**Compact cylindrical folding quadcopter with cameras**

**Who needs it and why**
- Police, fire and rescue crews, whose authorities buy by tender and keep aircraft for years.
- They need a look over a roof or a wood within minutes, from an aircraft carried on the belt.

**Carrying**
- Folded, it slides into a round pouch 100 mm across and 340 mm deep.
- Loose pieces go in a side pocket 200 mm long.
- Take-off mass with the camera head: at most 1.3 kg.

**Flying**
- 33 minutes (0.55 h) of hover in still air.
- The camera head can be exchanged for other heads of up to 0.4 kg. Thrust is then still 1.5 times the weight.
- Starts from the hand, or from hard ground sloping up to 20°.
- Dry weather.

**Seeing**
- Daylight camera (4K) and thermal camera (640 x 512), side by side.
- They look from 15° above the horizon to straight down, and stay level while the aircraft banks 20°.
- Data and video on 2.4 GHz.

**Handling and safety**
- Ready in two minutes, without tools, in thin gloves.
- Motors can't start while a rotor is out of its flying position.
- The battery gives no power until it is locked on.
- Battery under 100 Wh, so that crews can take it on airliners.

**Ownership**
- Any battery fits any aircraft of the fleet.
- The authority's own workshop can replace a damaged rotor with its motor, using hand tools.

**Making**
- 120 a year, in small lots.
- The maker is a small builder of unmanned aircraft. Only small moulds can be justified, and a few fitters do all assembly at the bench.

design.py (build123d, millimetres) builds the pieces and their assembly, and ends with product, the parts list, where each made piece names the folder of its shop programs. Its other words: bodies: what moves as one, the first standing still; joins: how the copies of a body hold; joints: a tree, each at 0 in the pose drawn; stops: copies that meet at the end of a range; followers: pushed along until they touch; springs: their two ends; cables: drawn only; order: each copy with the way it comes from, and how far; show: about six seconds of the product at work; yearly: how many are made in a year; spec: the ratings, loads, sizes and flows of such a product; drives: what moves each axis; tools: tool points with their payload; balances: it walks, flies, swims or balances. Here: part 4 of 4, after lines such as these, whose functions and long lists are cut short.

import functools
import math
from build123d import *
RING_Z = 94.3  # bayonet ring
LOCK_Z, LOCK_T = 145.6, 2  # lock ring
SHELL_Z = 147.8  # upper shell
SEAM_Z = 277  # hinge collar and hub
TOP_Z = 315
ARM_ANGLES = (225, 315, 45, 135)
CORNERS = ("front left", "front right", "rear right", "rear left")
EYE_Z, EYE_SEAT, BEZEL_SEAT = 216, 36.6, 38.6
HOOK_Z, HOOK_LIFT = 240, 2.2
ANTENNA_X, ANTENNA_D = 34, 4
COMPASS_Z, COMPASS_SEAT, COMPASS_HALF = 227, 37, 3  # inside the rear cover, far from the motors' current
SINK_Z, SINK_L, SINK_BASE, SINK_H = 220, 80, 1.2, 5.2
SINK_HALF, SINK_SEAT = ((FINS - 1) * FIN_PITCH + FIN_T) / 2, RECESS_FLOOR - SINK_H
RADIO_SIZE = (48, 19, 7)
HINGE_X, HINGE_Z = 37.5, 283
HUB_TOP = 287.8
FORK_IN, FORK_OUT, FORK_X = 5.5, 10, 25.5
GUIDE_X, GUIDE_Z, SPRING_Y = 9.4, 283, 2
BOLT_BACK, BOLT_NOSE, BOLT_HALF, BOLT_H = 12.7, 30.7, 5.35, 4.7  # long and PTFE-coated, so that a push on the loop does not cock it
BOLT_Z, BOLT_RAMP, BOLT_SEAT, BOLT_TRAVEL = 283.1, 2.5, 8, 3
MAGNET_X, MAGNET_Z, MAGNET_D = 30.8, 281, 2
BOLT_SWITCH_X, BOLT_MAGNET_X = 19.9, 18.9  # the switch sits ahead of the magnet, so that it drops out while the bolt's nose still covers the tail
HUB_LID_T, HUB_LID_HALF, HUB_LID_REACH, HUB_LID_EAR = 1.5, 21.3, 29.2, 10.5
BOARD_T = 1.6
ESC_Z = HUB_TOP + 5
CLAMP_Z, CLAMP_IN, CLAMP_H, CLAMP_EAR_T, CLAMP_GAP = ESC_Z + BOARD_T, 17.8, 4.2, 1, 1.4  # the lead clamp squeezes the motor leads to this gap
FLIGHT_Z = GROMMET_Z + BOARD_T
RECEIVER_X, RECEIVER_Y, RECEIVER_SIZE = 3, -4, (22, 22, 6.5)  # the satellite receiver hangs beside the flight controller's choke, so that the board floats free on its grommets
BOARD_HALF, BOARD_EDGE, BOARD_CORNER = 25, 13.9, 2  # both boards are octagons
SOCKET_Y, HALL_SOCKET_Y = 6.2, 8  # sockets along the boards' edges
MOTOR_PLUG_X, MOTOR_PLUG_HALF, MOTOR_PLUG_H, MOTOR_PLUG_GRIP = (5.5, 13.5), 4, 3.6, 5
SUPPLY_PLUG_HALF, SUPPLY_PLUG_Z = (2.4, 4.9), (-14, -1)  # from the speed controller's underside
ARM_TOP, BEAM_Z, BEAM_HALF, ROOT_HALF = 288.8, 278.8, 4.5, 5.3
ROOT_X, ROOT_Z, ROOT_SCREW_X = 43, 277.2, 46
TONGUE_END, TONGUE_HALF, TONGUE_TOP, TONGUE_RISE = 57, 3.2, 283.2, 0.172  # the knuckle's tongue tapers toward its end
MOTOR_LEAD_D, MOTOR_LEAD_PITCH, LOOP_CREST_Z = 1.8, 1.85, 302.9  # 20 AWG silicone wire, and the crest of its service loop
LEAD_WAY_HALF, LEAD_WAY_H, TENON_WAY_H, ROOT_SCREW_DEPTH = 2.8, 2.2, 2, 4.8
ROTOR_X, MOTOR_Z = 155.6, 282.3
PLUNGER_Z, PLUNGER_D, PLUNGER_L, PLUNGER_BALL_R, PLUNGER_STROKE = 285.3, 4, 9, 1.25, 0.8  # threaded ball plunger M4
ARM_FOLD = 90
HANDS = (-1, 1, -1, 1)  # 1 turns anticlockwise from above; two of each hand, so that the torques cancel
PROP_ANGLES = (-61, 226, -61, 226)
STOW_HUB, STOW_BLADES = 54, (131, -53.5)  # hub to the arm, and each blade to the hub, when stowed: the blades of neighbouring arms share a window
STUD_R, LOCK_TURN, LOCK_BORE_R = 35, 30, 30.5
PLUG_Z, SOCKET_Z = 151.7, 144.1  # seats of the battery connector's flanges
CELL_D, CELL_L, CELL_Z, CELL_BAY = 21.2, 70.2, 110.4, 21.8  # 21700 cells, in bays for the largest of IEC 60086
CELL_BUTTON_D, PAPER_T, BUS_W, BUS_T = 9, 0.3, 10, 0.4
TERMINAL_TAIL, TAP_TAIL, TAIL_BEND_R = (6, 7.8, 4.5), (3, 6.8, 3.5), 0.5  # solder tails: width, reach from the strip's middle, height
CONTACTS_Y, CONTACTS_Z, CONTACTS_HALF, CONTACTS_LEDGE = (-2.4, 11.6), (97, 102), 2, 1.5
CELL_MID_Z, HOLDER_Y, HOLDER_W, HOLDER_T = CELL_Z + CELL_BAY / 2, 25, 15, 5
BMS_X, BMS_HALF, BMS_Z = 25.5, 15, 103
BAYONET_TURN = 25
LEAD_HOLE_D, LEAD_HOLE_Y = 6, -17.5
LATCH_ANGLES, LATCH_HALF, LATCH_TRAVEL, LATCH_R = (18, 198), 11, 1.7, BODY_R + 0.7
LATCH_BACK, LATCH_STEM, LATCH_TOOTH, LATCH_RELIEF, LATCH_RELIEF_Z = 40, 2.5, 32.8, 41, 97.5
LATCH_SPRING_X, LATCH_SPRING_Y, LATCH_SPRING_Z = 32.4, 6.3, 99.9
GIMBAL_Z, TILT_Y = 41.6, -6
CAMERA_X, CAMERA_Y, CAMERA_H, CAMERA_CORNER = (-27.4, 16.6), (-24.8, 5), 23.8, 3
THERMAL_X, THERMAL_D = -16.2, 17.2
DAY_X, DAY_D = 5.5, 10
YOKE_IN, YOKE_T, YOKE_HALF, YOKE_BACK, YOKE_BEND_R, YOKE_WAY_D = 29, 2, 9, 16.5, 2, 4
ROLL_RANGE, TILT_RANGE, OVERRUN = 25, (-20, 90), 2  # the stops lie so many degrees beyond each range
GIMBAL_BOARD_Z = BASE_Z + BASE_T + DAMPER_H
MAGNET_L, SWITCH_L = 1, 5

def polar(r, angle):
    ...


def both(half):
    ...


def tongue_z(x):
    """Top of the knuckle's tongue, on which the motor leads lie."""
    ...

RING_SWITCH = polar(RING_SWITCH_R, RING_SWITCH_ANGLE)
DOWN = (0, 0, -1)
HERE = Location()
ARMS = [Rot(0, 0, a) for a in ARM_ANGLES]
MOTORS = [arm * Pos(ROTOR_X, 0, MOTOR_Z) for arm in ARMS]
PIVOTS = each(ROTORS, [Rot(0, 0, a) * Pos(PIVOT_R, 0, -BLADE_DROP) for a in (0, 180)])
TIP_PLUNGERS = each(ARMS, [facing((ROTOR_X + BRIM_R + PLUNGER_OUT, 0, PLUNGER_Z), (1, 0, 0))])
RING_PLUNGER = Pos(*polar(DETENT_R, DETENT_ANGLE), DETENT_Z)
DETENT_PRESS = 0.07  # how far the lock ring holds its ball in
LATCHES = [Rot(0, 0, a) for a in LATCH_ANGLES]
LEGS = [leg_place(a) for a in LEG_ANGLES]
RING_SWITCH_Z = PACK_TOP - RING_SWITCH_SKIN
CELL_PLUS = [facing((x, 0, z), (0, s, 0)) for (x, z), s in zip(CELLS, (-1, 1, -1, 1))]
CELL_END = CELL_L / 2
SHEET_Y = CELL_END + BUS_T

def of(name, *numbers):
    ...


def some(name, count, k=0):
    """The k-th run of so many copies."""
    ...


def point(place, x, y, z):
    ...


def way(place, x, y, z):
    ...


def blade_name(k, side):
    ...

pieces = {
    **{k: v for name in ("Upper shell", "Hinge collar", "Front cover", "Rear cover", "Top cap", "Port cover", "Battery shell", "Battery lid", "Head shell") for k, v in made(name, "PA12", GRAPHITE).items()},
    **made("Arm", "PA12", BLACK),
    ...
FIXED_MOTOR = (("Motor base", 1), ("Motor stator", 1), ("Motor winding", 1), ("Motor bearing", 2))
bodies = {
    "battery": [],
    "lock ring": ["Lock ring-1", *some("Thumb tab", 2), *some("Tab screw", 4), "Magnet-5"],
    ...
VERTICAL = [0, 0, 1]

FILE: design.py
joints = [
    {"name": "lock ring", "type": "hinge", "on": "battery", "moves": "lock ring", "at": [0, 0, LOCK_Z], "axis": VERTICAL, "range": [-LOCK_TURN, 0], "holds_by": ["Detent ball-1", "Lock ring-1"]},
    {"name": "ring detent", "type": "slide", "on": "battery", "moves": "ring detent", "at": point(RING_PLUNGER, 0, 0, 0), "axis": VERTICAL, "range": [DETENT_PRESS - PLUNGER_STROKE, DETENT_PRESS]},
    # the shut lock ring draws the airframe's studs down against the seal; once that is open, only the hand does
    {"name": "battery coupling", "type": "slide", "on": "battery", "moves": "airframe", "at": [0, 0, SHELL_Z], "axis": VERTICAL, "range": [0, 12], "comes_out": True, "after": {"lock ring": -LOCK_TURN}, "holds_by": "hand"},
    *[{"name": name, "type": "slide", "on": "battery", "moves": name, "at": point(place, LATCH_BACK, 0, LATCH_SPRING_Z), "axis": way(place, -1, 0, 0), "range": [0, LATCH_TRAVEL]} for name, place in zip(("right latch", "left latch"), LATCHES)],
    {"name": "head bayonet", "type": "hinge", "on": "battery", "moves": "head", "at": [0, 0, RING_Z], "axis": VERTICAL, "range": [-BAYONET_TURN, 0], "after": {"right latch": LATCH_TRAVEL, "left latch": LATCH_TRAVEL}, "holds_by": ["Head latch-1", "Bayonet plate-1"]},
    {"name": "gimbal roll", "type": "hinge", "on": "head", "moves": "yoke", "at": [0, YOKE_BACK, GIMBAL_Z], "axis": [0, 1, 0], "range": [-ROLL_RANGE, ROLL_RANGE]},
    {"name": "gimbal tilt", "type": "hinge", "on": "yoke", "moves": "camera", "at": [CAMERA_X[1], TILT_Y, GIMBAL_Z], "axis": [1, 0, 0], "range": list(TILT_RANGE)},
]
drives = [{"joint": name, "by": [f"Gimbal stator-{n}", f"Gimbal rotor-{n}"], "rated": 0.02, "peak": 0.04, "speed": 100} for n, name in ((1, "gimbal roll"), (2, "gimbal tilt"))]
stops = [
    {"joint": "battery coupling", "at": 0, "between": ["Upper shell-1", "Coupling seal-1"]},
    *[{"joint": "lock ring", "at": at, "between": ["Lock ring-1", "Ring screw-1"]} for at in (-LOCK_TURN, 0)],
    *[{"joint": "head bayonet", "at": at, "between": ["Bayonet plate-1", "Bayonet ring-1"]} for at in (-BAYONET_TURN, 0)],
    *[{"joint": name, "at": at, "between": [f"Head latch-{n}", "Battery shell-1"]} for n, name in ((1, "right latch"), (2, "left latch")) for at in (0, LATCH_TRAVEL)],
]
followers = [{"joint": "ring detent", "between": ["Detent ball-1", "Lock ring-1"], "toward": 1}]
springs = [
    {"copy": f"Latch spring-{2 * k + n + 1}", "from": ["battery", point(place, LATCH_SPRING_X, y, LATCH_SPRING_Z)], "to": [name, point(place, LATCH_BACK, y, LATCH_SPRING_Z)]}
    for k, (name, place) in enumerate(zip(("right latch", "left latch"), LATCHES)) for n, y in enumerate(both(LATCH_SPRING_Y))
]
joins = [
    *[[c, "Battery shell-1", "press"] for c in some("Battery insert", 8)],
    *[[ferrule, leg, "glue"] for ferrule, leg in zip(some("Leg ferrule", 4), some("Leg", 4))],
    *[[c, "Battery shell-1", "press"] for c in some("Leg ring", 4)],  # the legs pull out by hand
    *[[c, "Battery lid-1", "press"] for c in of("Battery insert", 9, 10)],
    *[[c, "Battery lid-1", "glue"] for c in (*some("Cell pad", 2), "Ring switch-1")],
    *[[c, "Battery shell-1", "glue"] for c in (*some("Cell", 2), "Spring contacts-1", "Detent body-1", "Battery lid-1")],
    *[[f"Cell tape-{n}", f"Cell-{k}", "glue"] for n in (1, 2) for k in (3 - n, 2 + n)],
    *[[f"Cell link-{n}", f"Cell-{n + k}", "weld"] for n in (1, 2, 3) for k in (0, 1)],
    ["Cell terminal-1", "Cell-1", "weld"], ["Cell terminal-2", "Cell-4", "weld"],
    *[[c, f"Cell-{n}", "glue"] for n in (1, 2, 3, 4) for c in (f"Cell ring-{n}", *some("Cell holder", 2))],
    ["End sheet-1", "Cell link-1", "glue"], ["End sheet-2", "Cell link-2", "glue"], ["Magnet-5", "Lock ring-1", "glue"],
    *[[foot, leg, "glue"] for foot, leg in zip(some("Foot", 4), some("Leg", 4))],
    *[[c, "Upper shell-1", "press"] for c in (*some("Airframe insert", 6), *of("Airframe insert", 11, 12, 13), *some("Hub insert", 4))],
    *[[c, "Hinge collar-1", "press"] for c in of("Airframe insert", 7, 8, 9, 10)],
    *[[c, "Upper shell-1", "glue"] for c in (*of("Bumper", 1, 3, 4), *some("Antenna", 2))],
    *[[c, "Hub lid-1", "glue"] for c in some("Thermal pad", 8)],
    *[[c, "Speed controller-1", "press"] for c in (*some("Motor plug", 4), "Supply plug-1")],  # pushed into their sockets
    ["Bumper-2", "Port cover-1", "glue"], ["Compass-1", "Rear cover-1", "glue"], ["Stop pin-1", "Camera housing-1", "press"],
    *[[c, "Hub lid-1", "press"] for c in some("Clinch standoff", 4)],
    *[[c, "Hinge hub-1", "glue"] for c in some("Arm switch", 8)],
    *[[c, "Head shell-1", "press"] for c in some("Head insert", 4)],
    ["Satellite receiver-1", "Top cap-1", "glue"], ["Contact disc-1", "Bayonet plate-1", "glue"], ["Ground sensor-1", "Head shell-1", "glue"],
    ["Camera inertial sensor-1", "Camera back-1", "glue"], ["Lens hood-1", "Camera housing-1", "glue"], ["Pivot cap-1", "Camera housing-1", "press"], ["Tilt bush-1", "Yoke-1", "press"],
    ["Cable bush-1", "Yoke-1", "glue"], ["Cable bush-2", "Yoke-1", "glue"], ["Cable bush-3", "Camera housing-1", "glue"],
]

STOWED = {}  # where rotors and blades stand when the arms fold
for k, (corner, arm) in enumerate(zip(CORNERS, ARMS)):
    n = k + 1
    fold, lock, ball, rotor = (f"{corner} {name}" for name in ("arm", "lock", "detent", "rotor"))
    blades = [f"{corner} blade {side}" for side in (1, 2)]
    bodies[lock] = [f"Lock bolt-{n}", f"Release loop-{n}", f"Magnet-{n + 5}"]
    bodies[fold] = [c for name, count in (("Arm", 1), ("Arm knuckle", 1), ("Root screw", 1), ("Motor mount", 1), ("Wire cover", 1), ("Hinge bush", 2), ("Magnet", 1), ("Plunger body", 1), ("Mount screw", 4), ("Motor screw", 4), *FIXED_MOTOR) for c in some(name, count, k)]
    bodies[ball] = [f"Plunger ball-{n}"]
    bodies[rotor] = [c for name, count in (("Motor bell", 1), ("Motor can", 1), ("Propeller plate", 2), ("Propeller spacer", 1), ("Propeller screw", 1), ("Blade screw", 2), ("Blade washer", 2), ("Wave washer", 2)) for c in some(name, count, k)]
    bodies.update({name: [blade_name(k, side)] for side, name in enumerate(blades)})
    stowed = {rotor: round((ARM_ANGLES[k] + HANDS[k] * STOW_HUB - PROP_ANGLES[k] + 180) % 360 - 180, 1), **{name: HANDS[k] * a for name, a in zip(blades, STOW_BLADES)}}
    STOWED.update(stowed)
    joints += [
        {"name": lock, "type": "slide", "on": "airframe", "moves": lock, "at": point(arm, BOLT_BACK, 0, BOLT_Z), "axis": way(arm, -1, 0, 0), "range": [0, BOLT_TRAVEL]},
        # the bolt holds the open arm; the folded one is held by the ball at its tip
        {"name": fold, "type": "hinge", "on": "airframe", "moves": fold, "at": point(arm, HINGE_X, 0, HINGE_Z), "axis": way(arm, 0, 1, 0), "range": [0, ARM_FOLD], "after": {**stowed, lock: BOLT_TRAVEL}, "holds_by": [f"Lock bolt-{n}", f"Arm knuckle-{n}"]},
        {"name": ball, "type": "slide", "on": fold, "moves": ball, "at": point(TIP_PLUNGERS[k], 0, 0, 0), "axis": way(arm, 1, 0, 0), "range": [-PLUNGER_STROKE, 0]},
        {"name": rotor, "type": "hinge", "on": fold, "moves": rotor, "at": point(MOTORS[k], 0, 0, 0), "axis": VERTICAL},
        *[{"name": name, "type": "hinge", "on": rotor, "moves": name, "at": point(PIVOTS[2 * k + side], 0, 0, 0), "axis": VERTICAL, "range": [-140, 140], "holds_by": [f"Wave washer-{2 * k + side + 1}", blade_name(k, side)]} for side, name in enumerate(blades)],
    ]
    drives.append({"joint": rotor, "by": [f"Motor base-{n}", f"Motor bell-{n}"], "rated": 0.05, "peak": 0.08, "speed": 66000})
    stops += [
        {"joint": fold, "at": 0, "between": [f"Arm knuckle-{n}", "Hinge hub-1"]}, {"joint": fold, "at": ARM_FOLD, "between": [f"Propeller screw-{n}", f"Bumper-{n}"]},
        {"joint": lock, "at": 0, "between": [f"Lock bolt-{n}", f"Arm knuckle-{n}"]}, {"joint": lock, "at": BOLT_TRAVEL, "between": [f"Release loop-{n}", "Hinge hub-1"]},
    ]
    followers.append({"joint": ball, "between": [f"Plunger ball-{n}", "Upper shell-1"], "toward": 1})
    springs += [{"copy": copy, "from": ["airframe", point(arm, GUIDE_X, y, BOLT_Z + BOLT_H / 2)], "to": [lock, point(arm, BOLT_BACK + BOLT_SEAT, y, BOLT_Z + BOLT_H / 2)]} for copy, y in zip(some("Lock spring", 2, k), both(SPRING_Y))]
    joins += [
        *[[c, f"Arm knuckle-{n}", "press"] for c in some("Hinge bush", 2, k)],
        *[[f"{name}-{n}", f"Arm-{n}", "glue"] for name in ("Arm knuckle", "Wire cover", "Motor mount")],
        [f"Magnet-{n}", f"Arm knuckle-{n}", "glue"], [f"Wire cover-{n}", f"Arm knuckle-{n}", "glue"], [f"Release loop-{n}", f"Lock bolt-{n}", "stake"], [f"Magnet-{n + 5}", f"Lock bolt-{n}", "glue"],
    ]


def step(copies, side=None, travel=20, **more):
    return {"put": [copies] if isinstance(copies, str) else copies, **({"from": list(side), "travel": travel} if side else {}), **more}


def group(name, *steps):
    return {"group": name, "steps": list(steps)}


def arm_steps(k):
    n, out, inward, left, right = k + 1, way(ARMS[k], 1, 0, 0), way(ARMS[k], -1, 0, 0), way(ARMS[k], 0, 1, 0), way(ARMS[k], 0, -1, 0)
    motor = [c for name, count in (*FIXED_MOTOR, ("Motor can", 1), ("Motor bell", 1)) for c in some(name, count, k)]
    mount = group(f"mount {n}", step(f"Motor mount-{n}"), step([f"Plunger body-{n}", f"Plunger ball-{n}"], out), step(motor, DOWN), step(some("Motor screw", 4, k), VERTICAL))
    knuckle = group(f"knuckle {n}", step(f"Arm knuckle-{n}"), step([f"Hinge bush-{2 * n - 1}", f"Magnet-{n}"], left), step(f"Hinge bush-{2 * n}", right))
    return mount, knuckle, group(  # the motor's leads are laid in the open channel and out through the root, before strip and knuckle close their way
        f"arm {n}", step(f"Arm-{n}"), step(f"@mount {n}", out), step(some("Mount screw", 2, 2 * k), left), step(some("Mount screw", 2, 2 * k + 1), right),
        step(f"Wire cover-{n}", inward, 100), step(f"@knuckle {n}", inward), step(f"Root screw-{n}", DOWN),
        step(f"Propeller plate-{2 * n - 1}", DOWN), step([*some("Blade washer", 2, k), f"Propeller spacer-{n}"], DOWN), step([blade_name(k, 0), blade_name(k, 1)], DOWN), step(some("Wave washer", 2, k), DOWN),
        step(f"Propeller plate-{2 * n}", DOWN), step([*some("Blade screw", 2, k), f"Propeller screw-{n}"], DOWN))


def per_arm(name, count, x, y, travel=20):
    return [step(some(name, count, k), way(arm, x, y, 0), travel) for k, arm in enumerate(ARMS)]


FRONT, REAR, LEFT, RIGHT = (0, -1, 0), (0, 1, 0), (-1, 0, 0), (1, 0, 0)
order = [
    *[steps for k in range(4) for steps in arm_steps(k)],
    *[group(f"bolt {k + 1}", step(f"Lock bolt-{k + 1}"), step(f"Magnet-{k + 6}", way(arm, 0, 1, 0)), step(f"Release loop-{k + 1}", DOWN), step(some("Lock spring", 2, k), way(arm, -1, 0, 0))) for k, arm in enumerate(ARMS)],
    group("hub lid", step("Hub lid-1"), step(some("Clinch standoff", 4), DOWN), step(some("Thermal pad", 8), VERTICAL)),
    group(
        "hub", step("Hinge hub-1"), *[step(f"@bolt {k + 1}", path=[[0, 0, 3.9], way(arm, -2.5, 0, 0), [0, 0, 20]]) for k, arm in enumerate(ARMS)],
        step("@hub lid", VERTICAL), step(some("Lid screw", 8), VERTICAL), *per_arm("Arm switch", 2, 0, 1, 8),
        *[step(f"@arm {k + 1}", way(arm, 1, 0, 0)) for k, arm in enumerate(ARMS)], *per_arm("Hinge pin", 1, 0, 1, 24), step(some("E-clip", 4), VERTICAL, 10)),
    group("flight controller", step("Flight controller-1"), step(some("Grommet", 4), VERTICAL)),
    group("collar", step("Hinge collar-1"), step(of("Airframe insert", 7, 8, 9, 10), VERTICAL), step(["Rangefinder-1", *some("Rangefinder lens", 2)], path=[[0, 8, 0], [0, 0, 30]]), step(some("Rangefinder screw", 2), FRONT)),
    group("front cover", step("Front cover-1"), step(["Front camera-1", "Front camera lens-1"], REAR), step("Bezel ring-1", FRONT)),
    group("rear cover", step("Rear cover-1"), step("Power button-1", FRONT), step("Bezel ring-2", REAR), step("Compass-1", FRONT)),
    group("radio", step("Heat sink-1"), step("Radio-1", way(ARMS[3], -1, 0, 0)), step(some("Radio screw", 2), way(ARMS[3], 1, 0, 0))),
    group("speed controller", step("Speed controller-1"), step("Supply plug-1", DOWN)),
    group("cap", step("Top cap-1"), step("Satellite receiver-1", DOWN)),
    group(
        "airframe", step("Upper shell-1"), step(some("Airframe insert", 6), DOWN), step([*some("Hub insert", 4), *some("Antenna", 2)], VERTICAL, 60),
        step(of("Airframe insert", 11, 12), way(ARMS[3], 1, 0, 0), 40), *[step(c, way(ARMS[1], 1, 0, 0), 40) for c in ("Airframe insert-13", "Port cover-1", "Port screw-1")], *per_arm("Bumper", 1, 1, 0, 35),
        step("Battery plug-1", DOWN), step(some("Shim", 4, 1), DOWN), step([*some("Plug screw", 2), *some("Stud", 4)], DOWN), step("@hub", VERTICAL, 30), step(some("Hub screw", 4), VERTICAL),
        step("@radio", way(ARMS[3], 1, 0, 0), 45), step(some("Sink screw", 2), way(ARMS[3], 1, 0, 0), 40),  # its leads are drawn out through the window and plugged in first
        step("@speed controller", VERTICAL, 25), *per_arm("Motor plug", 1, 1, 0, 8), step("Lead clamp-1", VERTICAL), step(some("Stack standoff", 4), VERTICAL), step("@flight controller", VERTICAL), step(some("Board screw", 4), VERTICAL),
        step("@collar", VERTICAL, 40), *per_arm("Collar screw", 2, 1, 0, 8),
        step("@front cover", path=[[0, 0, HOOK_LIFT], [0, -50, 0]]), step("@rear cover", path=[[0, 0, HOOK_LIFT], [0, 50, 0]]), step("@cap", VERTICAL), step(some("Cap screw", 4), VERTICAL)),
    group("camera back", step("Camera back-1"), step(["Thermal camera-1", "Thermal lens-1"], FRONT), step(["Daylight camera-1", "Daylight lens-1"], FRONT), step("Camera inertial sensor-1", FRONT, 30), step(some("Back screw", 4), REAR)),
    group(
        "camera", step("Camera housing-1"), step("Lens hood-1", FRONT), step("Cable bush-3", RIGHT), step(["Gimbal stator-2", "Gimbal rotor-2", "Gimbal motor socket-2"], RIGHT), step(some("Rotor screw", 4), LEFT, 50), step(["Pivot cap-1", "Stop pin-1"], LEFT),
        step("@camera back", REAR, 35), step(of("Back screw", 5, 6), REAR)),
    group("yoke", step("Yoke-1"), step("Tilt bush-1", LEFT), step("Cable bush-1", REAR), step("Cable bush-2", RIGHT)),
    group("bayonet plate", step("Bayonet plate-1"), step(["Contact disc-1", "Lead grommet-1"], VERTICAL), step("Video encoder-1", DOWN), step(some("Plate screw", 4), VERTICAL)),
    group("head shell", step("Head shell-1"), step(some("Head insert", 4), VERTICAL), step("Ground sensor-1", VERTICAL, 90)),
    group(
        "head", step("Gimbal base-1"), step(some("Damper", 4), VERTICAL), step(some("Damper screw", 4), DOWN), step(["Gimbal stator-1", "Gimbal rotor-1", "Gimbal motor socket-1"], FRONT, 50), step(some("Base screw", 4), REAR),
        step("@yoke", FRONT, 50), step(some("Yoke screw", 4), FRONT, 40), step("@camera", FRONT, 40), step(some("Yoke screw", 4, 1), RIGHT), step("Pivot screw-1", LEFT),
        step("Gimbal controller-1", VERTICAL), step(some("Head standoff", 4), VERTICAL), step("@bayonet plate", VERTICAL), step(some("Plate screw", 4, 1), VERTICAL),
        step("@head shell", DOWN, 70), step(some("Head screw", 4), VERTICAL)),
    *[group(f"cell {n}", step(f"Cell-{n}"), step(f"Cell ring-{n}", way(place, 0, 0, 1))) for n, place in enumerate(CELL_PLUS, 1)],
    group("battery lid", step("Battery lid-1"), step([*of("Battery insert", 9, 10), "Coupling seal-1"], VERTICAL), step("Battery socket-1", VERTICAL), step(some("Socket screw", 2), VERTICAL), step([*some("Cell pad", 2), "Ring switch-1"], DOWN)),
    group(
        "cells", step("@cell 1"), step("@cell 2", LEFT), step([*some("Cell tape", 2), *some("Cell holder", 2)], VERTICAL), step("@cell 3", VERTICAL), step("@cell 4", VERTICAL),
        step(of("Cell link", 1, 3), FRONT), step(["Cell link-2", *some("Cell terminal", 2)], REAR), step("End sheet-1", FRONT), step("End sheet-2", REAR), step("@battery lid", VERTICAL), step("Protection board-1", DOWN, 45)),
    group("lock ring", step("Lock ring-1"), step([*some("Thumb tab", 2), "Magnet-5"], DOWN), step(some("Tab screw", 4), VERTICAL)),
    *[group(f"leg {n}", step(f"Leg-{n}"), step(f"Foot-{n}", way(leg, 0, 0, -1)), *[step(f"{name}-{n}", way(leg, 0, 0, 1)) for name in ("Leg ferrule", "Leg ring")]) for n, leg in enumerate(LEGS, 1)],
    step("Battery shell-1"), step(some("Battery insert", 4), VERTICAL), step([*some("Battery insert", 4, 1), "Spring contacts-1"], DOWN), step(["Detent body-1", "Detent ball-1"], VERTICAL),
    *[step(some("Latch spring", 2, k), way(place, 1, 0, 0), 15) for k, place in enumerate(LATCHES)], step(some("Head latch", 2), DOWN), step("Bayonet ring-1", DOWN), step(some("Lobe screw", 4), DOWN),
    step("@cells", VERTICAL, 50),  # cells, board and lid are wired on the bench and go in together
    step(some("Shim", 4), VERTICAL), step("@lock ring", VERTICAL), step(some("Ring screw", 4), VERTICAL),
    # the latches stay pressed through the turn too
    step("@head", DOWN, turn={"at": [0, 0, RING_Z], "axis": VERTICAL, "angle": -BAYONET_TURN}, aside={f"Head latch-{n}": way(place, -LATCH_TRAVEL, 0, 0) for n, place in enumerate(LATCHES, 1)}),
    step("@airframe", VERTICAL),  # with the lock ring turned open, and shut afterwards
    *[step(f"@leg {n}", way(leg, 0, 0, -1)) for n, leg in enumerate(LEGS, 1)],
]


def lead(d, finish, *runs, bend=3.3):
    """A cable through the corners of its runs, each run (body, frame, corners); it rounds each corner at so many diameters."""
    corners = [(body, (frame * Pos(*p)).position) for body, frame, points in runs for p in points]
    ways = [(b - a).normalized() for (_, a), (_, b) in zip(corners, corners[1:])]
    through = [(*corners[0], ways[0])]
    for (body, p), before, after in zip(corners[1:], ways, ways[1:]):
        back = bend * d * math.tan(math.radians(before.get_angle(after)) / 2)
        through += [(body, p - before * back, before), (body, p + after * back, after)] if back > 0.2 else [(body, p, after)]
    through.append((*corners[-1], ways[-1]))
    return {"d": d, "finish": finish, "through": [[body, [round(v, 2) for v in p], [round(v, 3) for v in w]] for body, p, w in through]}


FRONT_LEFT, FRONT_RIGHT, REAR_RIGHT, REAR_LEFT = ARMS
RED, DARK, GREY, FLEX = "#b02820 rubber", "black rubber", "#808088 rubber", "#24242a plastic"
SOCKET_RISE = BOARD_T + 1.5  # of a socket's mouth, from its board's underside
FLIGHT_PORT_Z, GIMBAL_PORT_Z = FLIGHT_Z + SOCKET_RISE, GIMBAL_BOARD_Z + SOCKET_RISE
LANE_Y, LANE_Z = 4.2, HUB_TOP + HUB_LID_T + 1.5  # between the hub's lid and the speed controller
PLUG_TOP, RADIO_X = PLUG_Z + 6, SINK_SEAT - RADIO_SIZE[2] / 2
RADIO_BOTTOM, RADIO_TOP = (SINK_Z + z for z in both(RADIO_SIZE[0] / 2))
MOTOR_PORT_Z = CLAMP_Z + MOTOR_PLUG_H / 2
MAIN_TAIL = CELL_BAY / 2 - TERMINAL_TAIL[1] + 1.15, CELL_END + 2.4  # x and y of the pack's leads on their tails
TAP_REACH, TAP_Y = CELL_BAY / 2 - TAP_TAIL[1] - BUS_T - 0.4, CELL_END + 2.2  # likewise the balance leads, from the pack's middle
BMS_LEAD_X = BMS_X - 1.2


def to_flight_socket(side, z, x=31, y=SOCKET_Y):
    """Up from z and into a socket of the flight controller, in an arm's directions."""
    return [(x, side * y, z), (x, side * SOCKET_Y, FLIGHT_PORT_Z), (BOARD_HALF, side * SOCKET_Y, FLIGHT_PORT_Z)]


def up_the_bore(side):
    """Through the hub and out under the speed controller, in an arm's directions."""
    return [(4.5, side * 3, 272), (4.5, side * 3, LANE_Z)]


def from_radio(y, *way_on):
    return "airframe", REAR_LEFT, [(RADIO_X, y, RADIO_TOP), (RADIO_X, y, RADIO_TOP + 5), *way_on]


def supply_core(finish, side):
    """One core of the twisted 16 AWG pair. Its two bows in the core let the plug be drawn 12 mm out of the hub, to be mated."""
    def at(u):
        x, y = polar(1.25 * side, 90 + 900 * u)
        return Vector(x + 1.5 * math.sin(math.pi * u) ** 2, y - 1.5 * math.sin(math.pi * u) ** 2 - 10 * math.sin(2 * math.pi * u) ** 2, 170 + 96 * u)
    rise = Vector(VERTICAL)
    through = [(Vector(0, 4 * side, PLUG_TOP), rise), *[(at(k / 24), (at(k / 24 + 0.001) - at(k / 24)).normalized()) for k in range(25)], (Vector(0, -2.5 * side, ESC_Z + SUPPLY_PLUG_Z[0]), rise)]
    return {"d": 2.3, "finish": finish, "through": [["airframe", [round(v, 2) for v in p], [round(v, 3) for v in w]] for p, w in through]}


def motor_lead(corner, arm, y):
    """Along the arm's channel, over the knuckle, through its service loop and under the clamp. The loop is 6 mm longer than the folded arm needs."""
    r = MOTOR_LEAD_D / 2
    low, rise, clamped = BEAM_Z + TENON_WAY_H / 2, HINGE_X - 0.1, CLAMP_Z + CLAMP_GAP / 2
    on_tongue = [(x, y, tongue_z(x) + LEAD_WAY_H / 2) for x in (TONGUE_END + 2, ROOT_X + 0.5, rise)]
    loop = [(rise, y, LOOP_CREST_Z), (27.8, y, LOOP_CREST_Z), (25.2, y, clamped), (CLAMP_IN - 1.2, y, clamped), (MOTOR_PLUG_X[1], y, MOTOR_PORT_Z)]
    return lead(2 * r, DARK, (f"{corner} arm", arm, [(ROTOR_X - 7, y, low), (85, y, low), *on_tongue[:2]]), ("airframe", arm, [on_tongue[2], *loop]), bend=3.05)


def to_gimbal_socket(angle, side, z, x=30):
    return "head", Rot(0, 0, angle), [(x, side * SOCKET_Y, z), (x, side * SOCKET_Y, GIMBAL_PORT_Z), (BOARD_HALF, side * SOCKET_Y, GIMBAL_PORT_Z)]


def through_roll_shaft(x, z):
    """From the yoke's inside through the roll motor's hollow shaft, and up behind the gimbal base."""
    return ("yoke", Pos(0, 0, GIMBAL_Z), [(x, 12, z), (x, 17, z)]), ("head", Pos(0, 0, GIMBAL_Z), [(x, 28, z), (x, 35 + z, z), (3 * x, 35 + z, 20)])


def from_camera(z, *start):
    """Through the tilt motor's hollow shaft, and round the outside of the yoke."""
    return ("camera", Pos(0, 0, GIMBAL_Z), [*start, (17, TILT_Y, z)]), ("yoke", Pos(0, 0, GIMBAL_Z), [(28, TILT_Y, z), (34.2, TILT_Y, z), (33, 2 - z / 2, 3 + 2 * z), (32.4, 5 - z / 2, YOKE_HALF + 1.8 + 1.3 * z), (25, 9, YOKE_HALF + 1.8 + 1.3 * z), (12, 12, 1.6 + z)])


# Supply and signals
#   14.4 V: four cells in series, 6 Ah; 10 A in hover, 33 A at full thrust. Copper bus strips of 4 mm2 (0.2 W each at 48 A), protection board (fuse, balancer, thermistor, power switch),
#           battery socket and plug, twisted 16 AWG pair, supply plug, speed controller (4 x 20 A), a plug, the lead clamp and three 20 AWG leads to each propeller motor (12 A at most).
#           The speed controller's lead feeds the flight controller and, through it, the radio (0.25 A). Spring contacts and contact disc feed the head from a fused 2 A outlet.
#           The head's data and video cores are joined through at the protection board, to three of the battery socket's signal poles; two carry the battery's own data, and the sixth senses the seated aircraft.
#   5 V:    a 2 A step-down converter on each board (15 uH for 3 A, 44 uF). Flight controller: satellite receiver and compass (on one plug), rangefinder, front camera (0.25 A together).
#           Gimbal controller: video encoder, both cameras, ground sensor (0.8 A together).
#   3.3 V:  a 0.6 A regulator on each board: processors, inertial sensors, barometer, the eight arm switches (two on each plug, for arm and bolt), the gimbal motors' encoders.
#   Sockets: on each board, those that take the same plug have the same supply on the same pins. They are JST SH of 2 to 7 ways, but for the radio's 14.4 V (JST GH) and programming (JST SUR).
#   Gimbal motors: a three-phase driver each on the gimbal controller (2.5 A; the motors take 0.5 A); one lead carries a motor's phases and its encoder.
#   Video: the head's encoder and the front camera each have a lead to the radio. The gimbal's leads are threaded with bare crimped contacts, and housed afterwards.
#   Heat: the speed controller's goes through gap pads into the hub, whose forks lie open to the air; the video encoder's into the bayonet plate;
#           the radio's 3 W into its finned sink of 49 cm2 (about 16 K over the air in flight, 46 K on the ground).
#   Stop: the power button opens the protection board's switch, through the flight controller and the data lead, which cuts every drive.
#           The radio stops the motors from afar, and an arm switch that finds its arm folded or its bolt drawn blocks their start.
#           The ring switch keeps the pack's output off until the lock ring is shut, and the plug's short pole until the aircraft is fully seated.
cables = [
    # battery: both poles, the taps between the cells, the socket, and the head's contacts
    *[lead(2.3, finish, ("battery", HERE, [(*MAIN_TAIL, z), (*MAIN_TAIL, mid), (16.5, SHEET_Y + 1.4, mid), (21.9, SHEET_Y - 3.2, mid), (21.9, 14, mid), (BMS_LEAD_X, 9, mid), (BMS_LEAD_X, 4, mid)]))
      for finish, z, mid in ((DARK, CELL_Z - 3, 120.1), (RED, CELL_Z + CELL_BAY + 3, 122.5))],
    *[lead(0.8, GREY, ("battery", HERE, [(-1.5, -TAP_Y, z), (3, -TAP_Y, z), (13, -SHEET_Y - 0.7, mid), (20, -SHEET_Y - 0.7, mid), (20.6, -14, mid), (BMS_X - 0.4, -9, mid), (BMS_X - 0.4, -6, mid)]))
      for z, mid in ((CELL_MID_Z - TAP_REACH, 119.5), (CELL_MID_Z + TAP_REACH, 122.5))],
    lead(0.8, GREY, ("battery", HERE, [(-TAP_REACH, TAP_Y + 1, CELL_MID_Z), (-TAP_REACH, CELL_END - 0.5, CELL_MID_Z), (0, CELL_END - 4, 121), (0, 1 - SHEET_Y, 121), (3, -SHEET_Y - 1.4, 121), (20, -SHEET_Y - 0.7, 121), (20.6, -14, 121), (BMS_X - 0.4, -9, 121), (BMS_X - 0.4, -6, 121)])),
    lead(0.8, GREY, ("battery", HERE, [(RING_SWITCH[0] - 1, RING_SWITCH[1] + 1.1, RING_SWITCH_Z - SWITCH_L + 0.6), (19.8, -29, 140), (19.8, -12, 140), (BMS_X - 0.4, -9, 138), (BMS_X - 0.4, -7, 138)])),
    *[lead(d, finish, ("battery", HERE, [(3.5, y, 144.1), (BMS_X - d / 2, y, 144.1), (BMS_X - d / 2, y, 135)])) for d, finish, y in ((2.3, RED, 4), (2.3, DARK, -4), (1.6, GREY, 0))],
    lead(1.4, GREY, ("battery", HERE, [(0, 5, CONTACTS_Z[1]), (0, 2, 104.7), (0, -39.5, 104.7), (13, -37.4, 118), (21, -35.8, 118), (21, -14, 118), (BMS_X - 0.7, -9, 118), (BMS_X - 0.7, -5, 118)])),
    # airframe: supply pair, data lead, video pair, radio and antennas
    supply_core(RED, 1), supply_core(DARK, -1),
    lead(1.6, GREY, ("airframe", FRONT_LEFT, [(0, 0, PLUG_TOP), (0, 0, 161), (9.8, 1, 180), (9.8, 1, 252), (4.5, -3, 266), *up_the_bore(-1), *to_flight_socket(-1, LANE_Z, y=LANE_Y)])),
    lead(0.8, GREY, ("airframe", REAR_LEFT, [(2, 2, PLUG_TOP), (2, 2, 161), (9, 9, 166), (9, -8, 172), (RADIO_X, -7, 178), (RADIO_X, -7, RADIO_BOTTOM)])),
    lead(1.4, GREY, from_radio(-4.6, (-4.5, -3, 264)), ("airframe", FRONT_RIGHT, [*up_the_bore(1), *to_flight_socket(1, LANE_Z, y=LANE_Y)])),
    *[lead(1.1, DARK, from_radio(-7.4 * s, way_round),
           ("airframe", arm, [*up_the_bore(-s), (22, -5 * s, LANE_Z), (23.5, -20 * s, LANE_Z)]), ("airframe", HERE, [(s * ANTENNA_X, 0, 284), (s * ANTENNA_X, 0, SEAM_Z - 0.5)]))
      for s, arm, way_round in ((1, REAR_RIGHT, (-3, -6, 264)), (-1, REAR_LEFT, (4.5, 6, 264)))],
    lead(0.9, DARK, from_radio(4.6, (-5.6, 3.7, 266)), ("airframe", FRONT_RIGHT, [(5.6, -3.7, 272), (5.6, -3.7, LANE_Z), (22.3, -4.4, LANE_Z), (23.4, -20.6, LANE_Z)]), ("airframe", HERE, [(2, -30.4, EYE_Z), (2, 3 - EYE_SEAT, EYE_Z)])),
    # flight controller: speed controller, satellite receiver, compass, rangefinder, front camera, button, arm switches
    lead(1.2, GREY, ("airframe", REAR_RIGHT, [(16, -SOCKET_Y, ESC_Z + BOARD_T + 0.6), *to_flight_socket(-1, ESC_Z + BOARD_T + 0.6, 30)])),
    lead(1, GREY, ("airframe", HERE, [(RECEIVER_X - 6, RECEIVER_Y + RECEIVER_SIZE[1] / 2, 311)]), ("airframe", REAR_LEFT, to_flight_socket(-1, 311, 29.5))),
    lead(0.8, GREY, ("airframe", HERE, [(-1.6, COMPASS_SEAT - 2.5, COMPASS_Z), (-1.6, 31, COMPASS_Z), (-1.6, 31, 291)]), ("airframe", REAR_LEFT, to_flight_socket(-1, 295, 32))),
    lead(0.8, GREY, ("airframe", HERE, [(-15, -32.5, 302), (-20.5, -31, 302)]), ("airframe", FRONT_LEFT, [(29, SOCKET_Y, FLIGHT_PORT_Z), (BOARD_HALF, SOCKET_Y, FLIGHT_PORT_Z)])),
    *[lead(0.9, GREY, ("airframe", HERE, [(0, s * (EYE_SEAT - 3), EYE_Z), (0, s * 30.4, EYE_Z), (0, s * 30.4, 291)]), ("airframe", arm, to_flight_socket(s, 295, 32))) for s, arm in ((-1, FRONT_RIGHT), (1, REAR_RIGHT))],

    *[lead(0.8, GREY, ("airframe", arm, [(MAGNET_X, FORK_IN + 5.2, MAGNET_Z), (MAGNET_X, 14, MAGNET_Z), (30, 12.5, 289), (29, HALL_SOCKET_Y, 294), (29, HALL_SOCKET_Y, FLIGHT_Z - 1.5), (BOARD_HALF, HALL_SOCKET_Y, FLIGHT_Z - 1.5)])) for arm in ARMS],
    *[lead(0.8, GREY, ("airframe", arm, [(BOLT_SWITCH_X, FORK_IN + 5.2, BOLT_Z + BOLT_H / 2), (BOLT_SWITCH_X, 14, BOLT_Z + BOLT_H / 2), (26, 14, 287), (28, HALL_SOCKET_Y + 1, 294), (28, HALL_SOCKET_Y + 1, FLIGHT_Z - 1.5), (BOARD_HALF, HALL_SOCKET_Y + 1, FLIGHT_Z - 1.5)])) for arm in ARMS],
    # three leads to each propeller motor; to change a motor, its contacts are released from the plug and drawn out through the arm
    *[motor_lead(corner, arm, k * MOTOR_LEAD_PITCH) for corner, arm in zip(CORNERS, ARMS) for k in (-1, 0, 1)],
    # head: contact disc, video encoder, ground sensor, gimbal motors, cameras; the daylight module passes on the leads of the inertial sensor and the thermal core
    lead(0.3, FLEX, ("head", HERE, [(0, -11, RING_Z + 0.9), (0, LEAD_HOLE_Y, RING_Z + 0.9), (0, LEAD_HOLE_Y, 90)]), to_gimbal_socket(270, 1, 90)),
    lead(0.3, FLEX, ("head", HERE, [(-SOCKET_Y, -12.5, 89)]), to_gimbal_socket(270, -1, 89)),
    lead(1, DARK, ("head", HERE, [(6, 29.5, 17), (16, 29.5, 17), (17, 29.5, 68), (28, 18, 74)]), to_gimbal_socket(0, 1, 77)),
    lead(1.2, DARK, ("head", Pos(0, 0, GIMBAL_Z), [(-7.6, 25.9, -9), (-11.5, 25.9, -13.6), (-17, 27.5, -9), (-17, 29, 28)]), to_gimbal_socket(90, 1, 77)),
    lead(1.2, DARK, ("yoke", Pos(0, 0, GIMBAL_Z), [(26, -15, -7.6), (26, -18.2, -10.3), (26, -13, -15.2), (26, 2, -11), (24, 11.5, -6)]), *through_roll_shaft(0.8, -0.5), to_gimbal_socket(90, -1, 77, 33)),
    lead(0.9, DARK, *from_camera(-0.6, (DAY_X + 6.5, TILT_Y, -0.6)), *through_roll_shaft(-1, -0.5), ("head", HERE, [(-5, 35, 69), (-20, 31, 71), (-29, 18, 75)]), to_gimbal_socket(180, -1, 77)),
    lead(0.9, DARK, *from_camera(0.6, (DAY_X + 6.5, TILT_Y, 0.6)), *through_roll_shaft(0, 1), ("head", HERE, [(0, 35, 89.5), (0, 12.5, 89.5)])),
    lead(0.5, GREY, ("camera", Pos(0, 0, GIMBAL_Z), [(DAY_X, -3, 8.8), (DAY_X, TILT_Y, 8.8), (DAY_X, TILT_Y, 6.5)])),
    lead(0.9, DARK, ("camera", Pos(0, 0, GIMBAL_Z), [(THERMAL_X + 8.7, TILT_Y, 0), (DAY_X - 6.5, TILT_Y, 0)])),
]

ROTOR_JOINTS = [f"{corner} rotor" for corner in CORNERS]
spin = lambda turns: {name: hand * 360 * turns for name, hand in zip(ROTOR_JOINTS, HANDS)}
every = lambda name, value: {f"{corner} {name}": value for corner in CORNERS}
show = [
    {"move": {**spin(3), "gimbal tilt": 80}, "seconds": 1.2, "steady": True},
    {"move": {**spin(6), "gimbal tilt": -15, "gimbal roll": 22}, "seconds": 1.2, "steady": True},
    {"move": {**spin(9), "gimbal tilt": 0, "gimbal roll": -22}, "seconds": 1.2, "steady": True},
    {"move": {**{name: spin(9)[name] + STOWED[name] for name in ROTOR_JOINTS}, "gimbal roll": 0}, "seconds": 0.4},
    {"move": {**{name: a for name, a in STOWED.items() if name not in ROTOR_JOINTS}, **every("lock", BOLT_TRAVEL)}, "seconds": 0.8},
    {"move": every("arm", ARM_FOLD), "seconds": 1.2},
    {"move": every("arm", 0), "seconds": 1},
    {"move": {**{name: 0 for name in STOWED if name not in ROTOR_JOINTS}, **every("lock", 0)}, "seconds": 0.6},
]

product = {
    "name": "Folding quadcopter",
    "yearly": 120,
    "balances": True,
    "pieces": pieces,
    "bodies": bodies,
    "joins": joins,
    "joints": joints,
    "drives": drives,
    "stops": stops,
    "followers": followers,
    "springs": springs,
    "cables": cables,
    "order": order,
    "show": show,
    "tools": [{"on": "Bayonet ring-1", "at": [0, 0, RING_Z], "payload_kg": 0.4}],
    "spec": {
        "grams": 1150, "size": [None, None, TOP_Z], "volts": 14.4, "watts": 140, "run_hours": 0.55,
        "loads": [{"on": "Motor mount-1", "newtons": 6, "way": VERTICAL, "at": point(MOTORS[0], 0, 0, 0)}],  # a rotor's full thrust
    },
}
